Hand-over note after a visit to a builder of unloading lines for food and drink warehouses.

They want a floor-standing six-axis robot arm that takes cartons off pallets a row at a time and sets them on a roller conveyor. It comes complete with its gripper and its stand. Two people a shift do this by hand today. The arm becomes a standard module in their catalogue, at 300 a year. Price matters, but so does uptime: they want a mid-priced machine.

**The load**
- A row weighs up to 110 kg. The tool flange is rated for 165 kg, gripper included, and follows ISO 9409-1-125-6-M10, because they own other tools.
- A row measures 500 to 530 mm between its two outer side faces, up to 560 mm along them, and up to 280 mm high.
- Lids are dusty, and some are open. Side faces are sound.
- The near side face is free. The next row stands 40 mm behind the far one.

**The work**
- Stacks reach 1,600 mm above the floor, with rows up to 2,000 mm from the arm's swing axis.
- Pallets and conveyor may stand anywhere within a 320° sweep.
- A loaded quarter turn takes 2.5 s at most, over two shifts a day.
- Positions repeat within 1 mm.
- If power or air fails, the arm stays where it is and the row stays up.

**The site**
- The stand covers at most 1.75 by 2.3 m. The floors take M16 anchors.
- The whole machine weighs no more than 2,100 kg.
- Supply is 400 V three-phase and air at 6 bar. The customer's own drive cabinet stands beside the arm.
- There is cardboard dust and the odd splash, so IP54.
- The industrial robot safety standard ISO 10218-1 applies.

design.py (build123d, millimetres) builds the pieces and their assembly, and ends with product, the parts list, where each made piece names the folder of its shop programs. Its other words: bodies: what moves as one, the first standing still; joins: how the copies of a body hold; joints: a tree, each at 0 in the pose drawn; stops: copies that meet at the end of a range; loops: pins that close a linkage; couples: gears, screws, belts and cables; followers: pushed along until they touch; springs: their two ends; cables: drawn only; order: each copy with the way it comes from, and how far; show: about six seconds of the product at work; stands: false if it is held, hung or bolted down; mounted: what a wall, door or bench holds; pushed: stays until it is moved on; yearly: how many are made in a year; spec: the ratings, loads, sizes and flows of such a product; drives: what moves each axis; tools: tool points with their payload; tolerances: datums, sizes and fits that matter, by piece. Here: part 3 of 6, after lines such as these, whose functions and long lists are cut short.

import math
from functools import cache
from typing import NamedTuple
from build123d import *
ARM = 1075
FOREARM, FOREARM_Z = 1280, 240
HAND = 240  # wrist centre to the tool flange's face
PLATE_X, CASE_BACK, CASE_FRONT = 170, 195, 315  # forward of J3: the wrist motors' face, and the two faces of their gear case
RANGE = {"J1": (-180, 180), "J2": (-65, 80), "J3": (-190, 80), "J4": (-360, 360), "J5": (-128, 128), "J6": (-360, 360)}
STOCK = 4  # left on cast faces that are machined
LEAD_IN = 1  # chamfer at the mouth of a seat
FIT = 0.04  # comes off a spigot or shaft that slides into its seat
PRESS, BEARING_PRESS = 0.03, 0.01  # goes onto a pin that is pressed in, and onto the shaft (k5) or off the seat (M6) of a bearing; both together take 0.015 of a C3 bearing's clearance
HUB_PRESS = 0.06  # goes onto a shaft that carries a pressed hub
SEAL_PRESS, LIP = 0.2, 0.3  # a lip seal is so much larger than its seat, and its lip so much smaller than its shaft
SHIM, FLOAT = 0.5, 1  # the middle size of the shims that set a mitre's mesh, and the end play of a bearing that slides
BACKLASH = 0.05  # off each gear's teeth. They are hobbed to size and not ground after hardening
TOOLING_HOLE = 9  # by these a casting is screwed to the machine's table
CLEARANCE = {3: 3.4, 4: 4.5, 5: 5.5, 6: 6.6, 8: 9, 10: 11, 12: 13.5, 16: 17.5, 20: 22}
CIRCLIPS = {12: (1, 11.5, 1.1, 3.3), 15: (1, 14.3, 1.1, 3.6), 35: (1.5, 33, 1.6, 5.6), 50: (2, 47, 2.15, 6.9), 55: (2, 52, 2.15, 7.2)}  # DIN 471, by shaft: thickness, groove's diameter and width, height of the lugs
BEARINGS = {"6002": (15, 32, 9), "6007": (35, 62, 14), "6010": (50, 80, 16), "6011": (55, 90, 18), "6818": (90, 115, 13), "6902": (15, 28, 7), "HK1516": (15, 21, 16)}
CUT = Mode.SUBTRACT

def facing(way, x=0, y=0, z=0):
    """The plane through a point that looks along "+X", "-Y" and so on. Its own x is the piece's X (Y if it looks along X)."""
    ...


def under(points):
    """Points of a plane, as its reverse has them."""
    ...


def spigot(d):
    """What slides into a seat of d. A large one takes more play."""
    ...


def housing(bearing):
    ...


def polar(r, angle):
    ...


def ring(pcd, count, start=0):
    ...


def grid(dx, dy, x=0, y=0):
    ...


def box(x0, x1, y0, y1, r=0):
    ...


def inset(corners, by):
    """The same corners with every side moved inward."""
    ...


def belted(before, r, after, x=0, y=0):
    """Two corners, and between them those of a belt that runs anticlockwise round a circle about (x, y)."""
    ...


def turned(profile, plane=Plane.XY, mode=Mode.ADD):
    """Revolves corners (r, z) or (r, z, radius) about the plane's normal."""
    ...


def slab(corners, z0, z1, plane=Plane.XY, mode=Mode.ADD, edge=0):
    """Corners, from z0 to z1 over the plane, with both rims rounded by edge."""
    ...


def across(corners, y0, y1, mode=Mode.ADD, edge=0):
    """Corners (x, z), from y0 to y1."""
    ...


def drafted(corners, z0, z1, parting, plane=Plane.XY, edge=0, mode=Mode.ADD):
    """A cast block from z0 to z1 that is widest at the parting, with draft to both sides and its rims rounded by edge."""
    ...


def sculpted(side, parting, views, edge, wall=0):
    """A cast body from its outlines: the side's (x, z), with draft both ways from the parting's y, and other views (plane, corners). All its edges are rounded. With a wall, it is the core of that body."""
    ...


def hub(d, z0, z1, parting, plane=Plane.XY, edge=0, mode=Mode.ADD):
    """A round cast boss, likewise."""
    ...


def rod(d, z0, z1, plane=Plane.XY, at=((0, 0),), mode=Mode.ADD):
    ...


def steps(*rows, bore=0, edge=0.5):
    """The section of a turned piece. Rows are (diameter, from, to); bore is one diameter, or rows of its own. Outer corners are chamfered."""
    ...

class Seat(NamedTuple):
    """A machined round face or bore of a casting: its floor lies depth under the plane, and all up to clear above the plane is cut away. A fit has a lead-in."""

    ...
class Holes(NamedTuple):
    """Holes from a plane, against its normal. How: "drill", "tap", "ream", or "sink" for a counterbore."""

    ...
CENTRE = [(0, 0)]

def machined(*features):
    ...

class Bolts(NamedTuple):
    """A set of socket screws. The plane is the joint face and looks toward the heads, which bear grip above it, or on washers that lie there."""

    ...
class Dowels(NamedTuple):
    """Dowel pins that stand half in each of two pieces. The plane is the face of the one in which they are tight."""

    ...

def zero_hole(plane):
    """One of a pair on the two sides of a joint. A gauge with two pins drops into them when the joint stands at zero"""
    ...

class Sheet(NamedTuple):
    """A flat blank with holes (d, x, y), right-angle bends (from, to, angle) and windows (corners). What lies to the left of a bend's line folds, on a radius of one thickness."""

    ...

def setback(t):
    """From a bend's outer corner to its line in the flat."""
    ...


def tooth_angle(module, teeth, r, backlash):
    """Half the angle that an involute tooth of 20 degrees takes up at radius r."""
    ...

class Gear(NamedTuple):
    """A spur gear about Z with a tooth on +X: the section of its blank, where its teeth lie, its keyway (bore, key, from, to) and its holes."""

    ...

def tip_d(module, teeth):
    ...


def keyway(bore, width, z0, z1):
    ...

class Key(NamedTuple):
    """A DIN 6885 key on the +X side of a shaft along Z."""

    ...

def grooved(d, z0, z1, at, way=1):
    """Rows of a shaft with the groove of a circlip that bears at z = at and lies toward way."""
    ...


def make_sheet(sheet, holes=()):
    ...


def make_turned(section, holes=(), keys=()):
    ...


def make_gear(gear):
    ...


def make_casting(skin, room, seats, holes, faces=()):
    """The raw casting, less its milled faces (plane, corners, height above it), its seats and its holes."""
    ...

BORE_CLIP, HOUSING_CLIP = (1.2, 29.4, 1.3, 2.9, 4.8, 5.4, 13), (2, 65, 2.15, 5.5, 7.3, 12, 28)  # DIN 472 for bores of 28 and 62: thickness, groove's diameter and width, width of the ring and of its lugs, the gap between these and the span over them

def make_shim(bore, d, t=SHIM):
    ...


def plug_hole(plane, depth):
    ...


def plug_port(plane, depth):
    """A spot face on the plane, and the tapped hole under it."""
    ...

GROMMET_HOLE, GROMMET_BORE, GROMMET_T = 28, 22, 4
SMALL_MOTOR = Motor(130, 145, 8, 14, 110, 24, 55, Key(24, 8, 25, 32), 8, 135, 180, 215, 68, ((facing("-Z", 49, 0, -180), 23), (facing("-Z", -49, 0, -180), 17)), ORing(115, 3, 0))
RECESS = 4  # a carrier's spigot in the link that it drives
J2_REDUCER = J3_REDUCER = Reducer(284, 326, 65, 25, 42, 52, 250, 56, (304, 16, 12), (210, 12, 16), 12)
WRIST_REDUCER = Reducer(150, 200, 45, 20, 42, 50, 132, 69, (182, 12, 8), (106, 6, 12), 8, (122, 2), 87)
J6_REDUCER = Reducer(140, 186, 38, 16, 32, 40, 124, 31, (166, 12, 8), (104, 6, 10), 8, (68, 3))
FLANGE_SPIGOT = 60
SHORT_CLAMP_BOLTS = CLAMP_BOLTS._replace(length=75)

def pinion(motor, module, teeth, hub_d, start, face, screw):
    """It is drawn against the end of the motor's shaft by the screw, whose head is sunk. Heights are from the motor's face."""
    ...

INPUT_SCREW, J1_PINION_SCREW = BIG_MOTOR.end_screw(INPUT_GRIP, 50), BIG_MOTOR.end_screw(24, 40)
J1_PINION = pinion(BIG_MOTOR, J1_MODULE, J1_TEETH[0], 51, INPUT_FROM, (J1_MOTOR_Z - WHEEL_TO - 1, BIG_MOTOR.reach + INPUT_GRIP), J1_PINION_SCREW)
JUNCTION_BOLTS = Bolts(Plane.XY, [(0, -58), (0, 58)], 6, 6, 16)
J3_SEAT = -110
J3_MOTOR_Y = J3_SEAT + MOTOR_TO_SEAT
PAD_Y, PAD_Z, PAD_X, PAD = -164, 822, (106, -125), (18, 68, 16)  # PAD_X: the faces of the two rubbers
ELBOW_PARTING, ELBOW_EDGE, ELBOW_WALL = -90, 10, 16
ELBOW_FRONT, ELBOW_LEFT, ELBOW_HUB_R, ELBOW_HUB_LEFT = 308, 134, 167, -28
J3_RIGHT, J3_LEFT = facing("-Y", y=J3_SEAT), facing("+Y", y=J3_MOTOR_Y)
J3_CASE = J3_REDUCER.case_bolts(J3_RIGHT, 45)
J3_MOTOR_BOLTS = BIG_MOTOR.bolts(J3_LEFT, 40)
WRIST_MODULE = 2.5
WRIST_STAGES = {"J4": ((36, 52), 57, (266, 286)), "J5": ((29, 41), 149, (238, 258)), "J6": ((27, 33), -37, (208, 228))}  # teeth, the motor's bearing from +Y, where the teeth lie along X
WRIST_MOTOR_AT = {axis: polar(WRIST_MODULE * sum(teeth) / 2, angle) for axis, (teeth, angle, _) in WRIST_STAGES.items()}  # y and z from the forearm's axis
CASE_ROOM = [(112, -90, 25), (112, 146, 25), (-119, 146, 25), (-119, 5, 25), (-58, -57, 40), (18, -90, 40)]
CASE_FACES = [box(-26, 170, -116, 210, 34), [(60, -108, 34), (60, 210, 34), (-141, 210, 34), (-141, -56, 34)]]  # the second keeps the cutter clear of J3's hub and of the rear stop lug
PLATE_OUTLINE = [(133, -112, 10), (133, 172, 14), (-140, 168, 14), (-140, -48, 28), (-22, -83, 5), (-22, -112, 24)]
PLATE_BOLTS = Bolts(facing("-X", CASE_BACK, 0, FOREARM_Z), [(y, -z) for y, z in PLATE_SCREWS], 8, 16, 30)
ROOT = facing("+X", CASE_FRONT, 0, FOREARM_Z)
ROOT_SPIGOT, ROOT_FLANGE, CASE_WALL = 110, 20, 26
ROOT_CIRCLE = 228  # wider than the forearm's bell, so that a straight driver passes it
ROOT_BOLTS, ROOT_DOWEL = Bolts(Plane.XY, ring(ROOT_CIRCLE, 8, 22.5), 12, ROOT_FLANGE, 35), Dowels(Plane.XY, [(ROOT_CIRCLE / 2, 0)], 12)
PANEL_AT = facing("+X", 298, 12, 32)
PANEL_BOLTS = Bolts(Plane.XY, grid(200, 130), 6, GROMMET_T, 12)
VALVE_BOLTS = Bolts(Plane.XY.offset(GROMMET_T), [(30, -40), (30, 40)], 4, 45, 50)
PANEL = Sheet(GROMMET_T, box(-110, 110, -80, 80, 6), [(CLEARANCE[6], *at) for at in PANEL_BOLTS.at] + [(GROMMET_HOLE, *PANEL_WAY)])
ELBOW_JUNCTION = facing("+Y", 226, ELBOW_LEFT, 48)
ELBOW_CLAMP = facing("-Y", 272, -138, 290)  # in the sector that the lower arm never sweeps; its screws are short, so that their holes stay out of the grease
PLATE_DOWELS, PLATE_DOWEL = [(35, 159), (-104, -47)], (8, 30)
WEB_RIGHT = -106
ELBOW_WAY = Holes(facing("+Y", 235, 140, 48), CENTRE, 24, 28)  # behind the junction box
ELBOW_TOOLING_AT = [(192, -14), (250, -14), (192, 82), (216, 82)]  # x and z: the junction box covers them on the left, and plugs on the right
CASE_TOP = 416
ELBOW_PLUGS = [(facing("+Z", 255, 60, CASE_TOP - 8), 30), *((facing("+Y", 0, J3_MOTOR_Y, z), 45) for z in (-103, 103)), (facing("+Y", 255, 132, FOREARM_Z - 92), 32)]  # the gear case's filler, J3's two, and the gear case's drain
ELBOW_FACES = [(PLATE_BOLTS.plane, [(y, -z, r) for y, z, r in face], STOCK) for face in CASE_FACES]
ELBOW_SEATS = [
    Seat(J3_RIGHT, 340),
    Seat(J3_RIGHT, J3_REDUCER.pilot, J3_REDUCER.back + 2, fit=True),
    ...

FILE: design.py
ELBOW_HOLES = [
    *(bolts.tapped() for bolts in (J3_CASE, J3_MOTOR_BOLTS, PLATE_BOLTS, PANEL_BOLTS.on(PANEL_AT))),
    ROOT_BOLTS.on(ROOT).tapped(),
    JUNCTION_BOLTS.on(ELBOW_JUNCTION).tapped()._replace(depth=ELBOW_WALL + 2),
    SHORT_CLAMP_BOLTS.on(ELBOW_CLAMP).tapped(),
    Holes(PLATE_BOLTS.plane, [(y, -z) for y, z in PLATE_DOWELS], PLATE_DOWEL[0], PLATE_DOWEL[1] / 2, "ream", True),
    ELBOW_WAY,
    J3_REDUCER.case_dowel(J3_CASE).tight(),
    ROOT_DOWEL.on(ROOT).tight(),
    zero_hole(facing("-X", -166.5, -96)),
    *(holes for port in ELBOW_PLUGS for holes in plug_port(*port)),
]
ELBOW_TOOLING = [Holes(facing(way, y=y), [(x, side * z) for x, z in ELBOW_TOOLING_AT], TOOLING_HOLE, 118) for way, y, side in (("-Y", WEB_RIGHT - 2, 1), ("+Y", ELBOW_LEFT, -1))]
PANEL_HOLES = [VALVE_BOLTS.tapped(PANEL.t)]
ELBOW_SIDE = [(ELBOW_FRONT, CASE_TOP, 22), (CASE_BACK - 14, CASE_TOP, 22), (CASE_BACK - 14, 118, 12), *belted((130, 118, 20), ELBOW_HUB_R, (ELBOW_FRONT, -62, 22))]  # x and z: one web slopes from the front to J3's hub
ELBOW_VIEWS = [
    (Plane.XY, [(-200, -200), (360, -200), (360, 200), (166, 200), (148, ELBOW_HUB_LEFT, 100), (-200, ELBOW_HUB_LEFT)]),  # it sweeps round J3's motor
    (Plane.YZ, [(WEB_RIGHT, -250), (ELBOW_LEFT, -52, 50), (ELBOW_LEFT, 450), (WEB_RIGHT, 450)]),  # and falls away under the junction box
]
J3_LUG_Y = PAD_Y + 3
J3_LUGS = [box(0, 80, -22, 22, 5), box(0, 66, -22, 22, 5)]  # from the faces that meet the two pads, 2 degrees past the range


def lug_plane(k):
    """Its origin is where a pad's rubber meets the elbow, and its x points into the lug."""
    way, angle = ((1, RANGE["J3"][1] + 2), (-1, RANGE["J3"][0] - 2))[k]
    at, into = (Vector(x, 0, z).rotate(Axis.Y, -angle) for x, z in ((PAD_X[k], PAD_Z - ARM), (way, 0)))
    return Plane(at - into * 1.5, x_dir=into, z_dir=(0, -1, 0))


@cache
def elbow_skin():
    parting, right = -ELBOW_PARTING, -ELBOW_CLAMP.origin.Y
    with BuildPart() as skin:
        sculpted(ELBOW_SIDE, ELBOW_PARTING, ELBOW_VIEWS, ELBOW_EDGE)
        turned([(0, ELBOW_HUB_LEFT - 1), (134, ELBOW_HUB_LEFT - 1), (120, ELBOW_HUB_LEFT + 1, 10), (118, J3_MOTOR_Y + STOCK), (0, J3_MOTOR_Y + STOCK)], facing("+Y"))
        hub(2 * ELBOW_HUB_R - 1, parting, STOCK - J3_SEAT, parting, Plane.XZ)
        slab(inset(CASE_FACES[1], -2), -CASE_FRONT - 100, 100 - CASE_FRONT, ROOT, CUT)  # a flat on the hub lets the cutter down to the motor plate's face
        drafted([(ELBOW_FRONT, 118, 22), *ELBOW_SIDE[:2], (CASE_BACK - 14, 118, 22)], parting, right, parting, Plane.XZ, edge=ELBOW_EDGE - 2)
        turned([(0, -24), (ROOT_CIRCLE / 2 + 14, -24), (ROOT_CIRCLE / 2 + 12, STOCK), (0, STOCK)], ROOT)
        drafted(box(24, 52, -20, 20, 10), parting, right, parting, facing("-Y", ELBOW_CLAMP.origin.X, 0, ELBOW_CLAMP.origin.Z))  # under the harness clamp's front screw
        for k, lug in enumerate(J3_LUGS):
            drafted(lug, 100, -J3_LUG_Y, 100, lug_plane(k))
    return skin.part


@cache
def elbow_room():
    with BuildPart() as room:
        sculpted([(ELBOW_FRONT, 124, 36), (90, 116, 36), (90, -141, 36), (ELBOW_FRONT, -62, 36)], ELBOW_PARTING, ELBOW_VIEWS, ELBOW_EDGE, ELBOW_WALL)  # the valves' room
        rod(2 * ELBOW_HUB_R, -ELBOW_HUB_LEFT, 200, Plane.XZ, mode=CUT)
        turned([(0, 10), (138, 10), (138, -69, 3), (108, -69), (108, -80, 6), (50, -80), (50, -130), (0, -130)], J3_RIGHT)
        slab(CASE_ROOM, 170 - CASE_FRONT, -CASE_WALL, ROOT)
        slab(box(-119, 112, -103, 146, 25), CASE_BACK + 28 - CASE_FRONT, -CASE_WALL, ROOT)
        for face in CASE_FACES:
            slab(inset(face, -1), -150, CASE_BACK - STOCK - CASE_FRONT, ROOT)
        rod(ROOT_SPIGOT - 2 * STOCK, -30, 20, ROOT)
        slab(box(-84, 84, -60, 60, 16), -20, 1, PANEL_AT)
        slab(inset(PANEL.corners, -2), 0, 24, PANEL_AT)
    return room.part


def make_elbow_housing():
    return make_casting(elbow_skin(), elbow_room(), ELBOW_SEATS, ELBOW_HOLES + ELBOW_TOOLING, ELBOW_FACES)


@cache
def make_blanking_plug():
    return make_turned(steps((TOOLING_HOLE + LIP, -8, 0), (13, 0, 1.5)))


def make_valve_block():
    with BuildPart() as valves:
        slab(box(0, 60, -50, 50, 3), 0, VALVE_BOLTS.grip)
        for y in (-16, 16):
            slab(box(-28, 88, y - 11, y + 11, 2), VALVE_BOLTS.grip - 22, VALVE_BOLTS.grip + 6)
        machined(VALVE_BOLTS.on(Plane.XY).clear())
    return valves.part


def make_valve_panel():
    return make_sheet(PANEL, PANEL_HOLES)


# ---------------------------------------------------------------- the wrist's drive: drawn about Z, which is the forearm's axis, with heights as x in the elbow's frame
PLATE_THICK = CASE_BACK - PLATE_X
MOTOR_PLATE = Sheet(PLATE_THICK, PLATE_OUTLINE, [(SMALL_MOTOR.pilot - 4, *at) for at in WRIST_MOTOR_AT.values()])
PLATE_FACE = Plane.XY.offset(PLATE_THICK)
PLATE_SEATS = [Seat(facing("-Z", *at), SMALL_MOTOR.pilot, PLATE_THICK + 0.5, fit=True) for at in WRIST_MOTOR_AT.values()] + [Seat(PLATE_FACE, BEARINGS["6902"][1] + FIT / 2, BEARINGS["6902"][2] + FLOAT, fit=True), Seat(PLATE_FACE, 22, BEARINGS["6902"][2] + FLOAT + 1)]
WRIST_MOTOR_BOLTS = SMALL_MOTOR.bolts(facing("-Z"), 22)  # one of J6's lies behind the bearing, and its hole must stay blind
PLATE_HOLES = [
    *(WRIST_MOTOR_BOLTS.on(facing("-Z", *at)).tapped() for at in WRIST_MOTOR_AT.values()),
    PLATE_BOLTS.on(facing("-Z", z=PLATE_THICK)).clear(),
    PLATE_BOLTS.on(facing("-Z", z=PLATE_THICK)).sunk(PLATE_THICK - PLATE_BOLTS.grip),
    Holes(PLATE_FACE, PLATE_DOWELS, PLATE_DOWEL[0] + 2 * PRESS, PLATE_THICK, "ream"),
]
J4_SEAT = 1010
INNER_D, MIDDLE_D, OUTER_D = 15, 35, 55  # the three shafts' seats
MIDDLE_BORE, OUTER_WHEEL_D = 20, OUTER_D - 1
SUPPORT_RING = (MIDDLE_D, 45, 2.5)  # DIN 988, in front of the middle shaft's front bearing: it passes the lugs of that bearing's circlip
OUTER_BEARING, MIDDLE_BEARINGS = CASE_FRONT - 10, (266, FOREARM - 92 - SHIM - SUPPORT_RING[2])
MIDDLE_FROM, MIDDLE_TO = 233, FOREARM - 45
PINION_SCREWS = {"J1": J1_PINION_SCREW, "J4": SMALL_MOTOR.end_screw(52, 70), "J5": SMALL_MOTOR.end_screw(24, 40), "J6": SMALL_MOTOR.end_screw(3, 20)}
PINIONS = {"J1": J1_PINION, **{axis: pinion(SMALL_MOTOR, WRIST_MODULE, teeth[0], 38, 14, tuple(x - PLATE_X for x in face), PINION_SCREWS[axis]) for axis, (teeth, _, face) in WRIST_STAGES.items()}}
WHEEL_PIN, WHEEL_PIN_X = (5, 28), 202
WHEEL_PIN_HOLE = Holes(facing("+X", WHEEL_PIN[1] / 2, 0, WHEEL_PIN_X), CENTRE, *WHEEL_PIN, "ream")


def wrist_wheel(axis, hub_rows, bore, key=(), holes=()):
    (_, teeth), _, face = WRIST_STAGES[axis]
    return Gear(WRIST_MODULE, teeth, steps(*sorted([(tip_d(WRIST_MODULE, teeth), *face), *hub_rows], key=lambda row: row[1]), bore=bore), face, key, holes)


FLOAT_END = MIDDLE_BEARINGS[0] + BEARINGS["6007"][2] + FLOAT  # the middle shaft's rear bearing slides in J4's wheel; the front one locates the shaft, between a shoulder and a circlip in the wrist housing
OUTER_WHEEL = wrist_wheel("J4", [(72, 286, OUTER_BEARING - 2), (65, OUTER_BEARING - 2, OUTER_BEARING)], [(BEARINGS["6007"][1] + FIT / 2, MIDDLE_BEARINGS[0], FLOAT_END), (OUTER_WHEEL_D, FLOAT_END, OUTER_BEARING)], (OUTER_WHEEL_D, 8, FLOAT_END, OUTER_BEARING))
MIDDLE_WHEEL = wrist_wheel("J5", [(41, 258, MIDDLE_BEARINGS[0])], MIDDLE_D, (MIDDLE_D, 8, 238, MIDDLE_BEARINGS[0]))  # the keyway is open through its collar
INNER_WHEEL = wrist_wheel("J6", [(20, CASE_BACK, CASE_BACK + 2), (WHEEL_PIN[1], CASE_BACK + 2, 208)], INNER_D + FIT / 2, holes=(WHEEL_PIN_HOLE,))
WHEELS = {"J4": OUTER_WHEEL, "J5": MIDDLE_WHEEL, "J6": INNER_WHEEL}
SLEEVE_FROM = J4_SEAT - WRIST_REDUCER.back
# Five grease rooms: the gear case, J4's reducer, the mitres with J5's reducer, the side gears, and J6's reducer. Each has a filler and a drain, which is opened before pumping.
# Two lip seals on the outer shaft keep the forearm's hollow dry, and the bearings between the shafts are sealed.
SHAFT_SEAL = (60, 80, 8)
OUTER_SHOULDER = OUTER_BEARING + BEARINGS["6011"][2]
SEAL_TRACKS = [(OUTER_SHOULDER, OUTER_SHOULDER + 14), (SLEEVE_FROM - 54, SLEEVE_FROM)]
OUTER_SHAFT = steps((OUTER_WHEEL_D + HUB_PRESS, 282, OUTER_BEARING), (OUTER_D + BEARING_PRESS, OUTER_BEARING, OUTER_SHOULDER), (SHAFT_SEAL[0], *SEAL_TRACKS[0]), (62, SEAL_TRACKS[0][1], SEAL_TRACKS[1][0]), (SHAFT_SEAL[0], *SEAL_TRACKS[1]), (OUTER_D - FIT, SLEEVE_FROM, SLEEVE_FROM + 45), bore=42)
OUTER_KEYS = [Key(OUTER_WHEEL_D, 8, 18, 293), Key(OUTER_D, 8, 18, SLEEVE_FROM + 22)]
MITRE_FLOOR = 54  # of the large mitre's recess
MITRE_SEAT = FOREARM - MITRE_FLOOR + SHIM  # where its circlip bears
# The inner shaft is located both ways next to its mitre, by a 6902 in the middle shaft's nose: the outer ring between a shoulder and a circlip, the inner between a circlip and the gear's hub.
# Its rear 6902 slides in the motor plate. Two sealed needle bearings leave it a longest span of 650, which whirls at over 4300 rpm against its 2400; the front one also backs the mitre's overhang.
NOSE_BEARING = (FOREARM - 55.5, FOREARM - 48.5)
NOSE_GROOVE = (NOSE_BEARING[1], NOSE_BEARING[1] + BORE_CLIP[2])
NOSE_RELIEF = (24, NOSE_BEARING[0] - 2.5, NOSE_BEARING[0])
NEEDLE_WAY, NEEDLE_SEAT, NEEDLE_LONG = 21.5, BEARINGS["HK1516"][1] - PRESS, BEARINGS["HK1516"][2]
NEEDLES = (MIDDLE_FROM + 225, MIDDLE_TO - 125)  # their rear faces
NEEDLE_HOLES = [Holes(plane, CENTRE, d, depth - less, how, True) for plane, depth in ((facing("-Z", z=MIDDLE_FROM), NEEDLES[0] + NEEDLE_LONG - MIDDLE_FROM), (facing("+Z", z=MIDDLE_TO), MIDDLE_TO - NEEDLES[1])) for d, less, how in ((NEEDLE_WAY, NEEDLE_LONG, "drill"), (NEEDLE_SEAT, 0, "ream"))]

MIDDLE_BORES = [(MIDDLE_BORE, MIDDLE_FROM, NOSE_RELIEF[1]), NOSE_RELIEF, (housing("6902"), *NOSE_BEARING), (BORE_CLIP[1], *NOSE_GROOVE), (housing("6902"), NOSE_GROOVE[1], MIDDLE_TO)]
MIDDLE_SHAFT = steps(*grooved(MIDDLE_D, MIDDLE_FROM, MIDDLE_BEARINGS[0], MIDDLE_WHEEL.face[0], -1), (MIDDLE_D + BEARING_PRESS, MIDDLE_BEARINGS[0], FLOAT_END - FLOAT), (40, FLOAT_END - FLOAT, MIDDLE_BEARINGS[1]), (MIDDLE_D + BEARING_PRESS, MIDDLE_BEARINGS[1], MIDDLE_BEARINGS[1] + 14), *grooved(MIDDLE_D, MIDDLE_BEARINGS[1] + 14, MIDDLE_TO, MITRE_SEAT), bore=MIDDLE_BORES, edge=0.4)
MIDDLE_KEYS = [Key(MIDDLE_D, 8, 18, 251), Key(MIDDLE_D, 8, 18, MITRE_SEAT - 14.5)]


class Mitre(NamedTuple):
    """A stock mitre gear with its apex at the origin and its hub toward +z, where it ends at back. Its bore ends at floor."""

    module: float
    teeth: int
    width: float
    hub: float
    back: float
    bore: float
    key: int
    floor: float


LARGE_MITRE, SMALL_MITRE = Mitre(3, 24, 12, 60, 78, MIDDLE_D, 8, MITRE_FLOOR), Mitre(2, 20, 10, 26, 46, INNER_D, 5, 18)
MITRE_SCREW = Bolts(facing("-Z", z=SMALL_MITRE.floor), [(0, 0)], 5, 4, 12)
SHIMMED_END = SMALL_MITRE.floor + SHIM
SMALL_KEY = Key(INNER_D, 5, 25, SMALL_MITRE.floor + 14.5)  # 39 MPa on its flanks at J6's rated torque, 96 at the peak
INNER_FROM, INNER_TO = CASE_BACK - BEARINGS["6902"][2], FOREARM - SHIMMED_END
INNER_KEY = SMALL_KEY._replace(z=FOREARM - SMALL_KEY.z)
INNER_GROOVE = (NOSE_BEARING[0] - CIRCLIPS[INNER_D][2], NOSE_BEARING[0])
INNER_SHAFT = steps((INNER_D, INNER_FROM, INNER_GROOVE[0]), (CIRCLIPS[INNER_D][1], *INNER_GROOVE), (INNER_D, INNER_GROOVE[1], INNER_TO), edge=0.4)
NOSE_SPACER = (INNER_D, 19, FOREARM - SMALL_MITRE.back - SHIM - NOSE_BEARING[1])  # it passes the circlip's lugs
# Each mitre's mesh is set by DIN 988 shims that change when the gear is slid off: behind its hub, with the rest of the pack under the shaft's circlip, or else on the floor of its bore.
# The inner shaft's has both, changed together, so that its screw bears on the shaft's end and leaves the bearing no end play.
SHIMS = {"Large shim": (35, 45), "Small shim": (15, 21), "End shim": (8, 14)}
INNER_HOLES = [MITRE_SCREW.on(Plane.XY.offset(INNER_TO)).tapped(), WHEEL_PIN_HOLE]


@cache
def make_mitre(mitre):
    m, r = mitre.module, mitre.module * mitre.teeth / 2
    cone, lean = r * math.sqrt(2), math.sqrt(0.5)
    heel = lambda h, k=1: ((r + h * lean) * k, (r - h * lean) * k)  # h above the pitch cone, on the back cone
    toe = 1 - mitre.width / cone
    flank = [(h, tooth_angle(m, mitre.teeth / lean, cone + h, 2 * BACKLASH) / lean) for h in (-1.25 * m, -0.5 * m, 0.25 * m, 1.1 * m)]
    star = [polar(heel(h)[0] / heel(h)[1], 360 * k / mitre.teeth + side * math.degrees(half)) for k in range(mitre.teeth) for side in (-1, 1) for h, half in flank[::-side]]
    with BuildPart() as gear:
        turned([(0, heel(-1.5 * m, toe)[1]), heel(-1.5 * m, toe), heel(m, toe), heel(m), heel(-2 * m), (mitre.hub / 2, heel(-2 * m)[1]), (mitre.hub / 2, mitre.back - 2), (mitre.bore * 0.6 + 1, mitre.back - 1), (mitre.bore * 0.6 + 1, mitre.back), (0, mitre.back)])
        add(Solid.make_loft([Wire.make_polygon([(x * z, y * z, z) for x, y in star]) for z in (8, mitre.back + 1)], ruled=True), mode=Mode.INTERSECT)
        rod(mitre.bore, mitre.floor, mitre.back, mode=CUT)
        keyway(mitre.bore, mitre.key, mitre.floor, mitre.back)
        if mitre is SMALL_MITRE:
            machined(MITRE_SCREW.clear())
            rod(10, 0, mitre.floor - MITRE_SCREW.grip, mode=CUT)
        else:
            rod(48, 0, mitre.floor, mode=CUT)  # its circlip needs 46.8 to go on
    return gear.part


SLEEVE_TO = 30  # the hollow input of J4's and J5's reducer


@cache
def make_input_sleeve():
    with BuildPart() as sleeve:
        turned(steps((WRIST_REDUCER.centre - 1, -WRIST_REDUCER.back, SLEEVE_TO), bore=OUTER_D))
        WRIST_REDUCER.input_bearing(Plane.XY)
        keyway(OUTER_D, 8, -WRIST_REDUCER.back, SLEEVE_TO)
    return sleeve.part


def make_pinion(axis):
    return make_gear(PINIONS[axis])


def make_wheel(axis):
    return make_gear(WHEELS[axis])


def make_motor_plate():
    return make_sheet(MOTOR_PLATE, PLATE_SEATS + PLATE_HOLES)


def make_outer_shaft():
    return make_turned(OUTER_SHAFT, keys=OUTER_KEYS)


def make_middle_shaft():
    return make_turned(MIDDLE_SHAFT, NEEDLE_HOLES, MIDDLE_KEYS)


def make_nose_spacer():
    return make_shim(*NOSE_SPACER)


def make_inner_shaft():
    return make_turned(INNER_SHAFT, INNER_HOLES, [INNER_KEY])


# ---------------------------------------------------------------- forearm: about Z, from the gear case's face; its y is up
TUBE_LONG = J4_SEAT - CASE_FRONT
BOSSES, BOSS_R = (215, 400), 92  # tapped bosses for a dress pack, above and below
SIDE_BOSS = (-52, 80)  # and smaller ones on the right: x, and the height of their faces
J4_CASE = WRIST_REDUCER.case_bolts(Plane.XY.offset(TUBE_LONG).rotated((0, 0, 15)), 35)  # so turned, a straight driver passes the wrist housing to each
ROOT_D, ROOT_NECK, ROOT_NOSE = ROOT_CIRCLE + 22, ROOT_CIRCLE - 26, CASE_FRONT - OUTER_BEARING
ROOT_SEAT = BEARINGS["6011"][2] - ROOT_NOSE
SEAL_DEPTH, SEAL_WEB, CORE_R = SHAFT_SEAL[2] + 2, 613, 35  # the web behind J4's reducer carries the front seal
FOREARM_SEATS = [Seat(J4_CASE.plane, 230, clear=10), Seat(J4_CASE.plane, WRIST_REDUCER.pilot, WRIST_REDUCER.back + 2, fit=True), Seat(Plane.XY.offset(SEAL_WEB), 100), Seat(Plane.XY.offset(SEAL_WEB), SHAFT_SEAL[1], SEAL_DEPTH, fit=True)]
FOREARM_PLUGS = [(facing("-Y", 0, -120, 632), 54), (facing("+Y", 0, 114, 632), 48)]  # J4's drain and filler
GUIDE_T = GROMMET_T
GUIDE_BOLTS = Bolts(facing("+Y", y=BOSS_R), [(0, -z) for z in BOSSES], 8, GUIDE_T, 14)


@cache
def forearm_skin():
    with BuildPart() as skin:
        turned([(0, -15), (59, -13), (59, -5), (ROOT_D / 2 + STOCK, -3), (ROOT_D / 2 + STOCK, ROOT_FLANGE + 3), (83, ROOT_FLANGE + 5, 3), (82, 44), (80, 590, 80), (104, 640, 30), (104, TUBE_LONG + 3), (0, TUBE_LONG + 7)])
        for z in BOSSES:
            for way in ("+Y", "-Y"):
                hub(32, 70, BOSS_R, 70, facing(way, z=z))
                hub(24, 40, SIDE_BOSS[1], 40, facing(way, SIDE_BOSS[0], z=z), edge=2)
        for plane, depth in FOREARM_PLUGS:
            hub(64, 4 - depth, 2, 4 - depth, plane, edge=16)
        turned([(0, 96), (19, 96), (16, 110, 6), (0, 111)], facing("+X", z=662))
    return skin.part


@cache
def forearm_room():
    web = [(70, SEAL_WEB - 26, 10), (CORE_R, SEAL_WEB - 15), (CORE_R, SEAL_WEB + STOCK), (70, SEAL_WEB + STOCK, 6)]
    return make_turned([(0, -60), (CORE_R, -60), (CORE_R, 24), (72, 52, 20), *web, (71, TUBE_LONG + 60), (0, TUBE_LONG + 60)])


FOREARM_HOLES = [
    ROOT_BOLTS.clear(),
    ROOT_DOWEL.loose(ROOT_FLANGE),
    J4_CASE.tapped(),
    WRIST_REDUCER.case_dowel(J4_CASE).tight(),
    *(Holes(facing(way, z=z).offset(BOSS_R), CENTRE, 8, 13, "tap", True) for way in ("+Y", "-Y") for z in BOSSES),
    *(Holes(facing(way, SIDE_BOSS[0], z=z).offset(SIDE_BOSS[1]), CENTRE, 6, 12, "tap", True) for way in ("+Y", "-Y") for z in BOSSES),
    *(holes for port in FOREARM_PLUGS for holes in plug_port(*port)),
    zero_hole(facing("-X", -104, 0, 662)),
]


def make_forearm():
    with BuildPart() as forearm:
        add(make_casting(forearm_skin(), forearm_room(), FOREARM_SEATS, FOREARM_HOLES))
        r, seat = spigot(ROOT_SPIGOT) / 2, housing("6011") / 2
        seal = [(SHAFT_SEAL[1] / 2 + LEAD_IN, ROOT_SEAT), (SHAFT_SEAL[1] / 2, ROOT_SEAT + LEAD_IN), (SHAFT_SEAL[1] / 2, ROOT_SEAT + SEAL_DEPTH), (0, ROOT_SEAT + SEAL_DEPTH)]
        turned([(0, -20), (ROOT_D, -20), (ROOT_D, 30), (ROOT_NECK / 2, 30), (ROOT_NECK / 2, ROOT_FLANGE), (ROOT_D / 2, ROOT_FLANGE), (ROOT_D / 2, 1), (ROOT_D / 2 - 1, 0), (r, 0), (r, 1 - ROOT_NOSE), (r - 1, -ROOT_NOSE), (seat + 1, -ROOT_NOSE), (seat, 1 - ROOT_NOSE), (seat, ROOT_SEAT), *seal], mode=CUT)
    return forearm.part


GUIDE_EYE = (BOSSES[1] + 24, BOSS_R + 52)  # where the air lines pass


def guide_sheet():
    """It lies on the two upper bosses, with y along the forearm; the end stands up."""
    back = setback(GUIDE_T)
    line = GUIDE_EYE[0] + GUIDE_T / 2 - back
    eye = line + GUIDE_EYE[1] - BOSS_R - back
    return Sheet(GUIDE_T, box(-20, 20, BOSSES[0] - 16, eye + 20, 12), [(CLEARANCE[8], 0, z) for z in BOSSES] + [(GROMMET_HOLE, 0, eye)], [((-20, line), (20, line), 90)])


GUIDE = guide_sheet()


def make_hose_guide():
    return make_sheet(GUIDE)


# ---------------------------------------------------------------- wrist housing and J5; the origin is the wrist's centre
J4_FACE = J4_SEAT + WRIST_REDUCER.face - FOREARM
J5_FACE, WRIST_LEFT = -60, 55
J5_SEAT = J5_FACE - WRIST_REDUCER.face
J4_CARRIER = WRIST_REDUCER.carrier_bolts(facing("-X", J4_FACE), WRIST_REDUCER.through, 100)
J5_CARRIER = WRIST_REDUCER.carrier_bolts(facing("-Y", y=J5_FACE), WRIST_REDUCER.through, 100)
CARTRIDGE_D, CARTRIDGE_FLANGE = 48, 78
TRUNNION_BOLTS = Bolts(facing("+Y", y=WRIST_LEFT), ring(67, 4, 45), 6, 12, 20)
END_CAP, END_CAP_X = (85, 10), 55
BEARING_MOUTH, BEARING_BACK = -73, MIDDLE_BEARINGS[1] - FOREARM  # the two ends of the middle shaft's bearing seat
HOUSING_CLIP_AT = facing("+X", BEARING_BACK + BEARINGS["6007"][2])
HOUSING_GROOVE = Seat(HOUSING_CLIP_AT, HOUSING_CLIP[1], clear=HOUSING_CLIP[2])  # DIN 472, 62 x 2
WRIST_SEATS = [
    *(seat for bolts, d in ((J4_CARRIER, 180), (J5_CARRIER, 150)) for seat in (Seat(bolts.plane.offset(RECESS), d, clear=10), Seat(bolts.plane.offset(RECESS), WRIST_REDUCER.carrier, RECESS, fit=True))),
    Seat(facing("+X", END_CAP_X + 17), END_CAP[0], 17 + END_CAP[1], fit=True),
    Seat(facing("+X", BEARING_MOUTH), housing("6007"), BEARING_MOUTH - BEARING_BACK, fit=True),
    Seat(TRUNNION_BOLTS.plane, 150, clear=10),
    Seat(TRUNNION_BOLTS.plane, CARTRIDGE_D, 30, fit=True),
]
WRIST_HOLES = [
    *(bolts.tapped() for bolts in (J4_CARRIER, J5_CARRIER, TRUNNION_BOLTS)),
    *(WRIST_REDUCER.carrier_dowel(bolts).tight() for bolts in (J4_CARRIER, J5_CARRIER)),
]
WRIST_ZEROS = [zero_hole(facing("-Y", J4_FACE + 12, -83.5)), zero_hole(facing("+Z", 0, 42, 70))]
WRIST_DRAIN = (facing("-Z", z=-66), 30)  # grease pumped in at J5's cover passes the reducer and the mitres, and leaves here


@cache
def wrist_skin():
    x = J4_FACE - RECESS - 3
    with BuildPart() as skin:
        turned([(0, x - 3), (83.5, x), (83.5, J4_FACE + 28, 6), (66, J4_FACE + 42, 20), (50, J4_FACE + 58, 30), (48, -100, 100), (49, -30), (0, -30)], facing("+X"))
        turned([(0, J5_FACE - RECESS - 5.5), (70, J5_FACE - RECESS - 3), (70, WRIST_LEFT + 3), (0, WRIST_LEFT + 5.5)], facing("+Y"))
    return skin.part


@cache
def wrist_room():
    with BuildPart() as room:
        turned([(0, -250), (36, -250), (36, -110), (27, -100), (27, BEARING_MOUTH), (41, BEARING_MOUTH), (41, 42), (39.5, 44), (39.5, 90), (0, 90)], facing("+X"))
        turned([(0, -90), (40.5, -90), (40.5, 0), (20, 0), (20, 80), (0, 80)], facing("+Y"))
    return room.part


def make_wrist_housing():
    return make_casting(wrist_skin(), wrist_room(), [*WRIST_SEATS, HOUSING_GROOVE], WRIST_HOLES + WRIST_ZEROS + plug_port(*WRIST_DRAIN))


def make_end_cap():
    return make_turned(steps((END_CAP[0] + SEAL_PRESS, -END_CAP[1], 0), bore=[(END_CAP[0] - 5, -END_CAP[1], -2.5), (0, -2.5, 0)]))


# the stub that carries J5's mitre: about Z, from the wrist's centre outward
STUB_SLEEVE = (-J5_SEAT - SLEEVE_TO, -J5_SEAT + WRIST_REDUCER.back)
J5_STUB = steps(*grooved(MIDDLE_D, LARGE_MITRE.floor - 5.5, LARGE_MITRE.back + SHIM, LARGE_MITRE.floor - SHIM, -1), (62, LARGE_MITRE.back + SHIM, STUB_SLEEVE[0]), *grooved(OUTER_D, STUB_SLEEVE[0], STUB_SLEEVE[1] + 6, STUB_SLEEVE[1]), edge=0.4)
STUB_KEYS = [Key(MIDDLE_D, 8, 18, LARGE_MITRE.floor + 12), Key(OUTER_D, 8, 18, sum(STUB_SLEEVE) / 2)]
J5_COVER_T, J5_COVER_HIGH, J5_DOME = 8, 62, 9
J5_CASE = WRIST_REDUCER.case_bolts(facing("-Y", y=J5_SEAT + WRIST_REDUCER.flange), 40, J5_COVER_T)
J5_COVER_R, J5_COVER_LAND, J5_COVER_RIM = 83, 83.5, WRIST_REDUCER.rim / 2
J5_COVER_SKIN = [(72.5, -2.5), (J5_COVER_RIM, -2.5), (J5_COVER_RIM - 0.5, J5_COVER_T + 2.5, 3), (J5_COVER_R, J5_COVER_T + 2.5, 3), (J5_COVER_R - 1.5, J5_COVER_HIGH + 2.5, 16), (0, J5_COVER_HIGH + 2.5), (0, J5_COVER_HIGH - J5_DOME), (70.5, J5_COVER_HIGH - J5_DOME, 5)]
J5_COVER_SEATS = [Seat(facing("+Z", z=J5_COVER_HIGH), 2 * J5_COVER_R), Seat(facing("-Z"), 2 * J5_COVER_RIM + 4), Seat(facing("-Z"), WRIST_REDUCER.pilot, WRIST_REDUCER.back + 1, fit=True)]
J5_COVER_PLUG = facing("+Z", -50, 0, J5_COVER_HIGH)
J5_COVER_HOLES = [J5_CASE._replace(plane=Plane.XY, grip=J5_COVER_T).clear(), plug_hole(J5_COVER_PLUG, J5_DOME)]


def make_j5_stub_shaft():
    return make_turned(J5_STUB, keys=STUB_KEYS)


def make_j5_cover():
    with BuildPart() as cover:
        turned(J5_COVER_SKIN)
        turned(box(J5_COVER_LAND, J5_COVER_RIM + 2, J5_COVER_T, J5_COVER_HIGH), mode=CUT)
        machined(*J5_COVER_SEATS, *J5_COVER_HOLES)
    return cover.part


# ---------------------------------------------------------------- tilting body and J6; X points to the flange
SIDE_MODULE, SIDE_TEETH, SIDE_FACE = 2, (63, 45), (130, 148)
SIDE_X = SIDE_MODULE * sum(SIDE_TEETH) / 2  # the second cross shaft
CHEEK_IN, POCKET_FLOOR, CHEEK_OUT, SIDE_COVER_T = 78, 112, 160, 12
PEAR, CHAMBER = (80, 102, 62, 130), (68, SIDE_X, 50, 110)  # the side cover and the room under it: radius about J5, middle and radius of the small end, radius of the waist
J6_SEAT = 180
J6_CASE = J6_REDUCER.case_bolts(facing("+X", J6_SEAT), 30)
CARTRIDGE_BOLTS = Bolts(facing("+Y", SIDE_X, POCKET_FLOOR), TRUNNION_BOLTS.at, 6, 8, 20)
SIDE_COVER_BOLTS = Bolts(facing("+Y", y=CHEEK_OUT), [polar(PEAR[0] - 6.5, a) for a in range(66, 300, 57)] + [(PEAR[1], side * (PEAR[2] - 6.5)) for side in (1, -1)], 5, 6.5, 20)
SUPPORT_SEAL, SUPPORT_SEAL_Y, SUPPORT_Y = (55, 80, 8), 82, 92
TILT_FACES = [(SIDE_COVER_BOLTS.plane, box(-PEAR[0] - 2, PEAR[1] + PEAR[2] + 2, -PEAR[0] - 2, PEAR[0] + 2), STOCK)]
TILT_SEATS = [
    Seat(J5_CASE.plane, 236),
    Seat(J5_CASE.plane, WRIST_REDUCER.pilot, 25, fit=True),
    Seat(facing("+Y", y=POCKET_FLOOR), 96),
    Seat(facing("+Y", y=POCKET_FLOOR), housing("6010"), POCKET_FLOOR - CHEEK_IN + 1, fit=True),
    Seat(CARTRIDGE_BOLTS.plane, 96),
    Seat(CARTRIDGE_BOLTS.plane, CARTRIDGE_D, 72, fit=True),
    Seat(J6_CASE.plane, 204),
    Seat(J6_CASE.plane, J6_REDUCER.pilot, J6_REDUCER.back + 1, fit=True),
]
J6_PLUGS = [(facing("-Y", 133, -85, z), 32) for z in (-38, 38)]  # filler and drain of J6's reducer and mitres
TILT_HOLES = [
    *(bolts.tapped() for bolts in (J5_CASE, J6_CASE, CARTRIDGE_BOLTS, SIDE_COVER_BOLTS)),
    WRIST_REDUCER.case_dowel(J5_CASE).tight(),
    J6_REDUCER.case_dowel(J6_CASE).tight(),
    *(holes for port in J6_PLUGS for holes in plug_port(*port)),
    zero_hole(facing("+Z", 0, 95, PEAR[0])),
    zero_hole(facing("+Z", 168, 0, 97)),
]
CROSS_BEARINGS = (SMALL_MITRE.back + SHIM, 104)
CROSS_TO = CROSS_BEARINGS[1] + BEARINGS["6002"][2]
CROSS_BORE = [(housing("6002"), CROSS_BEARINGS[0], CROSS_BEARINGS[0] + 9), (27, CROSS_BEARINGS[0] + 9, CROSS_BEARINGS[1])]
TRUNNION = steps((CARTRIDGE_D - FIT, CROSS_BEARINGS[0], WRIST_LEFT), (CARTRIDGE_FLANGE, WRIST_LEFT, WRIST_LEFT + 12), (SUPPORT_SEAL[0], WRIST_LEFT + 12, SUPPORT_Y), (50 + BEARING_PRESS, SUPPORT_Y, SUPPORT_Y + 16), (CIRCLIPS[50][1], SUPPORT_Y + 16, SUPPORT_Y + 16 + CIRCLIPS[50][2]), (50, SUPPORT_Y + 16 + CIRCLIPS[50][2], CROSS_TO), bore=CROSS_BORE + [(housing("6002"), CROSS_BEARINGS[1], CROSS_TO)])
CARTRIDGE = steps((CARTRIDGE_D - FIT, CROSS_BEARINGS[0], POCKET_FLOOR), (CARTRIDGE_FLANGE, POCKET_FLOOR, POCKET_FLOOR + 8), bore=CROSS_BORE + [(housing("6002"), CROSS_BEARINGS[1], POCKET_FLOOR + 8)])
CROSS_CLIP = SIDE_FACE[1] + SHIM
CROSS_SHAFT = steps((INNER_D, SMALL_MITRE.floor, CROSS_CLIP), (CIRCLIPS[15][1], CROSS_CLIP, CROSS_CLIP + CIRCLIPS[15][2]), (INNER_D, CROSS_CLIP + CIRCLIPS[15][2], CROSS_CLIP + 4), edge=0.4)
CROSS_KEYS = [SMALL_KEY, SMALL_KEY._replace(z=SIDE_FACE[1] - 15)]
SIDE_COVER_PLUGS = [facing("+Z", x, 0, SIDE_COVER_T) for x in (12 - CHAMBER[0], SIDE_X + CHAMBER[2] - 12)]  # filler and drain, at the two ends of the chamber
SIDE_COVER_SCREWS = SIDE_COVER_BOLTS.on(Plane.XY)
SIDE_COVER_HOLES = [SIDE_COVER_SCREWS.clear(), SIDE_COVER_SCREWS.sunk(SIDE_COVER_T - SIDE_COVER_SCREWS.grip)._replace(d=9.5), *(plug_hole(plane, SIDE_COVER_T) for plane in SIDE_COVER_PLUGS)]
CROSS_HOLES, SIDE_COVER_EDGE = [MITRE_SCREW.tapped()], 5
TRUNNION_HOLES, CARTRIDGE_HOLES = [TRUNNION_BOLTS.on(Plane.XY.offset(WRIST_LEFT)).clear()], [CARTRIDGE_BOLTS.on(Plane.XY.offset(POCKET_FLOOR)).clear()]
SIDE_GEARS = [Gear(SIDE_MODULE, teeth, steps((23, CROSS_TO, CROSS_TO + 9), (30, CROSS_TO + 9, SIDE_FACE[0]), (tip_d(SIDE_MODULE, teeth), *SIDE_FACE), bore=INNER_D + FIT / 2), SIDE_FACE, (INNER_D, 5, CROSS_TO, SIDE_FACE[1])) for teeth in SIDE_TEETH]


def pear(sizes=PEAR, more=0):
    """The outline of the gear chamber on the wrist's left side."""
    large, x, small, waist = sizes
    with BuildSketch() as sketch:
        Circle(large + more)
        with Locations((x, 0)):
            Circle(small + more)
        fillet([v for v in sketch.vertices() if abs(v.Y) > 1], waist - more)
    return sketch.sketch


@cache
def tilt_skin():
    with BuildPart() as skin:
        turned([(0, J5_CASE.plane.origin.Y - 3), (108, J5_CASE.plane.origin.Y - 3), (110, -66, 5), (0, -66)], facing("+Y"))
        across([(76, -12, 6), (124, -73, 10), (160, -73), (160, 73), (124, 73, 10), (76, 12, 6)], -86, CHEEK_IN + 4)
        turned([(0, 134), (76, 134), (97, 152, 12), (97, J6_SEAT + 3), (0, J6_SEAT + 3)], facing("+X"))
        extrude(facing("+Y", y=CHEEK_IN) * pear(), CHEEK_OUT + 3 - CHEEK_IN, dir=(0, 1, 0))
    return skin.part


@cache
def tilt_room():
    with BuildPart() as room:
        rod(WRIST_REDUCER.pilot - 2 * STOCK, -100, -60, facing("+Y"))
        rod(BEARINGS["6010"][1] - 2 * STOCK, 70, 120, facing("+Y"))
        extrude(facing("+Y", y=POCKET_FLOOR + 3) * pear(CHAMBER), 60, dir=(0, 1, 0))
        rod(CARTRIDGE_D - 2 * STOCK, 30, 120, facing("+Y", SIDE_X))
        across([(84, -9, 4), (122, -56, 6), (146, -56), (146, 56), (122, 56, 6), (84, 9, 4)], -56, 42)
        rod(J6_REDUCER.pilot - 2 * STOCK, J6_SEAT - J6_REDUCER.back - 2, J6_SEAT + 10, facing("+X"))
    return room.part


def make_tilting_body():
    return make_casting(tilt_skin(), tilt_room(), TILT_SEATS, TILT_HOLES, TILT_FACES)


def make_side_cover():
    with BuildPart() as cover:
        extrude(pear(), SIDE_COVER_T)
        fillet(cover.faces().sort_by(Axis.Z)[-1].outer_wire().edges(), SIDE_COVER_EDGE)
        machined(*SIDE_COVER_HOLES)
    return cover.part


def make_trunnion():
    return make_turned(TRUNNION, TRUNNION_HOLES)


def make_bearing_cartridge():
    return make_turned(CARTRIDGE, CARTRIDGE_HOLES)


def make_cross_shaft():
    return make_turned(CROSS_SHAFT, CROSS_HOLES, CROSS_KEYS)


def make_side_gear(k):
    return make_gear(SIDE_GEARS[k])


def make_j6_input():
    """In the frame of its mitre."""
    with BuildPart() as shaft:
        turned(steps((INNER_D, SHIMMED_END, SMALL_MITRE.back + 1), (J6_REDUCER.centre - 1, SMALL_MITRE.back + 1, SMALL_MITRE.back + 48)))
        SMALL_KEY.solid(SMALL_KEY.floor)
        J6_REDUCER.input_bearing(Plane.XY.offset(J6_SEAT - SIDE_X))
        machined(MITRE_SCREW.on(facing("-Z", z=SHIMMED_END)).tapped())
    return shaft.part


# ISO 9409-1-125-6-M10; about Z, with its face at z = 0
FLANGE_T = HAND - J6_SEAT - J6_REDUCER.face
FLANGE_PILOT, FLANGE_DOWEL, FLANGE_PCD = 80, 10, 125
TOOL_FLANGE = steps((FLANGE_SPIGOT - FIT, -FLANGE_T - RECESS, -FLANGE_T), (160, -FLANGE_T, 0), bore=[(0, -FLANGE_T - RECESS, -8), (FLANGE_PILOT, -8, 0)], edge=1)
J6_CLOCK = 15  # the carrier's screws lie between the tool's screws and its dowel
J6_CARRIER = J6_REDUCER.carrier_bolts(Plane.XY.offset(-FLANGE_T).rotated((0, 0, J6_CLOCK)), 9, 25)
ADAPTER, ADAPTER_TOP, ADAPTER_FOOT, TOP_T = 75, 14, 18, 20
TOOL_BOLTS = Bolts(Plane.XY, ring(FLANGE_PCD, 6), 10, ADAPTER_TOP, 30, True)
DOWEL_AT, DOWEL_LONG = [polar(FLANGE_PCD / 2, 30)], 24
FLANGE_HOLES = [J6_CARRIER.clear(), J6_CARRIER.sunk(FLANGE_T - J6_CARRIER.grip), TOOL_BOLTS.tapped(FLANGE_T), Holes(Plane.XY, DOWEL_AT, FLANGE_DOWEL, FLANGE_T, "ream"), J6_REDUCER.carrier_dowel(J6_CARRIER).tight(), zero_hole(facing("-X", -80, 0, -FLANGE_T / 2))]


def make_tool_flange():
    return make_turned(TOOL_FLANGE, FLANGE_HOLES)


# ---------------------------------------------------------------- carton clamp: the origin is the flange's face, Z is up, and the moving jaw lies toward -Y
TOP = (590, 640)
TOP_Z = -ADAPTER - TOP_T  # the top plate's underside
ADAPTER_BORE = 84
ADAPTER_SECTION = steps((FLANGE_PILOT - FIT, -6, 0), (160, 0, ADAPTER_TOP), (100, ADAPTER_TOP, ADAPTER - ADAPTER_FOOT), (170, ADAPTER - ADAPTER_FOOT, ADAPTER), bore=[(70, -6, ADAPTER_TOP), (ADAPTER_BORE, ADAPTER_TOP, ADAPTER)], edge=1)
FOOT_CIRCLE = 144
ADAPTER_BOLTS = Bolts(Plane.XY.offset(ADAPTER), [polar(FOOT_CIRCLE / 2, angle) for angle in (30, 150, 210, 330)], 12, TOP_T, 40, True)
ADAPTER_DOWELS = Dowels(ADAPTER_BOLTS.plane, ring(FOOT_CIRCLE, 2, 90), 10)  # a round pin and a diamond pin
RAIL_X, RAIL_Y, RAIL_LONG, RAIL_W, RAIL_H, CARRIAGE_H = 255, -120, 300, 20, 17.5, 30  # size 20 profile rail
CARRIAGES, CARRIAGE_HOLES = (-222, -100), grid(32, 36)
CARRIER_T = 12
CARRIER_Z = TOP_Z - CARRIAGE_H - CARRIER_T
NEAR_Y, FAR_Y, JAW_T, FIXED_T, JAW_HALF, JAW_BOTTOM = -278, 310, 12, 10, 314, -575
FACING_T, FACING_HIGH = 3, 290
ANGLE_LEG, ANGLE_T, ANGLE_W, ANGLE_TIP, BRACE_T = 120, 12, 60, 20, 7
STROKE, CYLINDER_Y, CYLINDER_Z = 80, 85, -165
CYLINDER_BORE, CYLINDER_SIDE, CYLINDER_BODY, CYLINDER_CAP, CYLINDER_NOSE = 80, 95, 128 + STROKE, 43, 34  # ISO 15552
ROD_SHOULDER, CYLINDER_ROD, CYLINDER_THREAD, CYLINDER_THREAD_LONG = 146 + STROKE, 25, 20, 40  # the rod is 100 longer than standard
PORTS, PORT_OUT = (20, CYLINDER_BODY - 20), 18  # from the front face, and how far a flow control stands out
PIPE = {"G1/8": (9.7, 0.907), "G3/8": (16.7, 1.337)}  # ISO 228: diameter and pitch
VALVE_STUD, VALVE_HIGH = 8, 30  # of a check valve
CLAMP_PORT = facing("-X", -CYLINDER_SIDE / 2, 0, -PORTS[0])  # the one that grips
UNDER = facing("-Z", z=TOP_Z)
ANGLE_HOLES, ANGLE_STAYS = [(x, y + CARRIAGES[0] - NEAR_Y - JAW_T) for x, y in CARRIAGE_HOLES], [(-12, 100), (12, 100)]  # from the angle's corner; the second pair takes the grip's prising
near_corners = lambda points: [(side * RAIL_X + x, NEAR_Y + JAW_T + y) for side in (1, -1) for x, y in points]
far_corners = lambda points: [(side * RAIL_X + x, FAR_Y - FIXED_T - y) for side in (1, -1) for x, y in points]
RAIL_HOLES = [(0, 60 * k - 120) for k in range(5)]
RAIL_BOLTS = Bolts(UNDER, under([(side * RAIL_X, RAIL_Y + y) for side in (1, -1) for _, y in RAIL_HOLES]), 5, 9, 20)
CARRIAGE_BOLTS = [Bolts(UNDER.offset(CARRIAGE_H), under([(side * RAIL_X + x, at + y) for side in (1, -1) for x, y in CARRIAGE_HOLES]), 5, grip, length, True) for at, grip, length in zip(CARRIAGES, (CARRIER_T + ANGLE_T, CARRIER_T), (30, 18))]
FAR_BOLTS = Bolts(UNDER, under(far_corners(ANGLE_HOLES)), 5, TOP_Z - CARRIER_Z + ANGLE_T, 65, True)
NEAR_STAYS = Bolts(Plane.XY.offset(CARRIER_Z), near_corners(ANGLE_STAYS), 8, CARRIER_T, 25, True)
FAR_STAYS = Bolts(NEAR_STAYS.plane, far_corners(ANGLE_STAYS), 8, -ADAPTER - CARRIER_Z, 75, True)
JAW_SCREWS = grid(40, 60, 0, -70)  # from the angle's corner
JAW_HOLES = [(side * RAIL_X + x, CARRIER_Z + z) for side in (1, -1) for x, z in JAW_SCREWS]
TIE_X, TIE_DROP = 45, 22  # two more screws go into the rod's lug
NEAR_BOLTS = Bolts(facing("-Y", y=NEAR_Y + JAW_T), JAW_HOLES + [(side * TIE_X, CARRIER_Z - TIE_DROP) for side in (1, -1)], 8, JAW_T, 25, True)
FAR_JAW_BOLTS = Bolts(facing("+Y", y=FAR_Y - FIXED_T), under(JAW_HOLES), 8, FIXED_T, 25, True)
# The grip, 2720 N, bends the top plate with 940 N m: 49 MPa beside its windows. The jaws see 50 below theirs, and the far one up to 145 beside its own. Their lower edges then part by 14 mm.
MOUNT_T, MOUNT_HALF = 20, 102
MOUNT_BOLTS = Bolts(facing("+Z", 0, CYLINDER_Y - MOUNT_T / 2, TOP_Z), [(side * x, 0) for side in (-1, 1) for x in (66, 90)], 10, TOP_T, 40, True)  # they keep its edge shut against the cylinder's pull
# A rod lock lies in front of the mount. The floating joint comes within 16 of it when the jaws are shut, and the cylinder's screws pass through both lock and mount
LOCK_LONG, LOCK_GRIP = 110, 65  # its length, and how much of it the screws' heads bear on
LOCK_VALVE = (12.5, (78, 92))  # its OR valve: how far it stands out, and where its inlets lie along the rod
CYLINDER_BOLTS = Bolts(facing("-Y", 0, CYLINDER_Y, CYLINDER_Z), grid(72, 72), 10, MOUNT_T + LOCK_GRIP, 100)
LUG = (36, 120, 50)  # it lies in the corner between carrier and jaw, with its length across the clamp
LUG_Y = NEAR_Y + JAW_T + LUG[0] / 2
LUG_BOLTS = Bolts(facing("-Z", 0, LUG_Y, CARRIER_Z), [(-26, 0), (26, 0)], 8, LUG[2], 60, True)
JOINT_END, JOINT_STUD = CYLINDER_Y - LUG_Y - LUG[0] / 2, 30  # a floating joint lets the rod stand 1 mm and 4 degrees out of line with the rails
SHAFT_D, SHAFT_Y, SHAFT_Z = 20, NEAR_Y - 28, -510
BLOCKS, BLOCK_FOOT, BLOCK_SCREWS = (234, -234), 8, [(0, -40), (0, 40)]
HOOKS, HOOK_T, HOOK_PIN = [78 * k - 273 for k in range(8)], 8, (4, 32)
# Shut, the cylinder pushes with 750 N at 6 bar on an arm of 50: 38 N m. Half a row of 110 kg asks 23 N m at the carton's edge and 35 at the middle of the tines.
# Its stroke swings the hooks out by 107 degrees, which lifts their tips above the jaws' lower edge, and leaves it an arm of 18, 16 degrees short of dead centre.
LEVER, LEVER_DROP, HOOK_STROKE, TINE = 65, 33, 100, 88
LEVER_AT = polar(LEVER, 180 + LEVER_DROP)  # y and z from the shaft
BLOCK_BOLTS = Bolts(facing("-Y", y=NEAR_Y), [(x, SHAFT_Z + z) for x in BLOCKS for _, z in BLOCK_SCREWS], 8, BLOCK_FOOT, 20, True)
HOOK_BORE, HOOK_BODY, HOOK_REACH = 40, (20, 82 + HOOK_STROKE), 258 + HOOK_STROKE  # a round-body cylinder: from the rear eye to the body's two ends, and to the rod's pin
HOOK_BARREL, HOOK_CAP, HOOK_CAP_LONG = 42, 46, 25  # the caps have flats as wide as the barrel
HOOK_PORTS = [facing("-X", -HOOK_BARREL / 2, 0, z) for z in (HOOK_BODY[0] + 13, HOOK_BODY[1] - 13)]  # the first shuts the hooks
HOOK_SWITCHES = (HOOK_BODY[0] + 42, HOOK_BODY[1] - 42)
FOOT_OUT = 45
FOOT_Z = SHAFT_Z + LEVER_AT[1] + math.sqrt(HOOK_REACH**2 - (NEAR_Y - FOOT_OUT - SHAFT_Y - LEVER_AT[0]) ** 2)
FOOT_BOLTS = Bolts(facing("-Y", 0, NEAR_Y, FOOT_Z), [(-31, 0), (31, 0)], 8, 9, 20)
# There the lever's heel meets a stop bolt in the jaw, so that no play in the bolted blocks and foot lets it reach dead centre
FOOT_SPAN, OPEN_REACH = Vector(NEAR_Y - FOOT_OUT - SHAFT_Y, FOOT_Z - SHAFT_Z), HOOK_REACH - HOOK_STROKE

OPEN_ANGLE = math.degrees(math.atan2(FOOT_SPAN.Y, FOOT_SPAN.X) + math.acos((FOOT_SPAN.length**2 + LEVER**2 - OPEN_REACH**2) / (2 * FOOT_SPAN.length * LEVER)))
OPEN_AT = Vector(SHAFT_Y, SHAFT_Z) + Vector(*polar(LEVER, OPEN_ANGLE))  # y and z of the rod's pin
CLEVIS_HALF, HEEL = 12, 18  # from the pin. The heel's face then lies parallel to the jaw
heel = lambda up: tuple(Vector(LEVER, 0) + Vector(*polar(HEEL, -OPEN_ANGLE)) + Vector(*polar(up, 90 - OPEN_ANGLE)))[:2]
HOOK_STOP, HOOK_STOP_HEAD, HOOK_STOP_AT = (10, 25), (7, 5), facing("-Y", 0, NEAR_Y, round(OPEN_AT.Y))  # thread and length; hexagon and urethane pad
HOOK_STOP_OUT = NEAR_Y - OPEN_AT.X - HEEL - 0.1 - sum(HOOK_STOP_HEAD)  # from the jaw to its head, as set
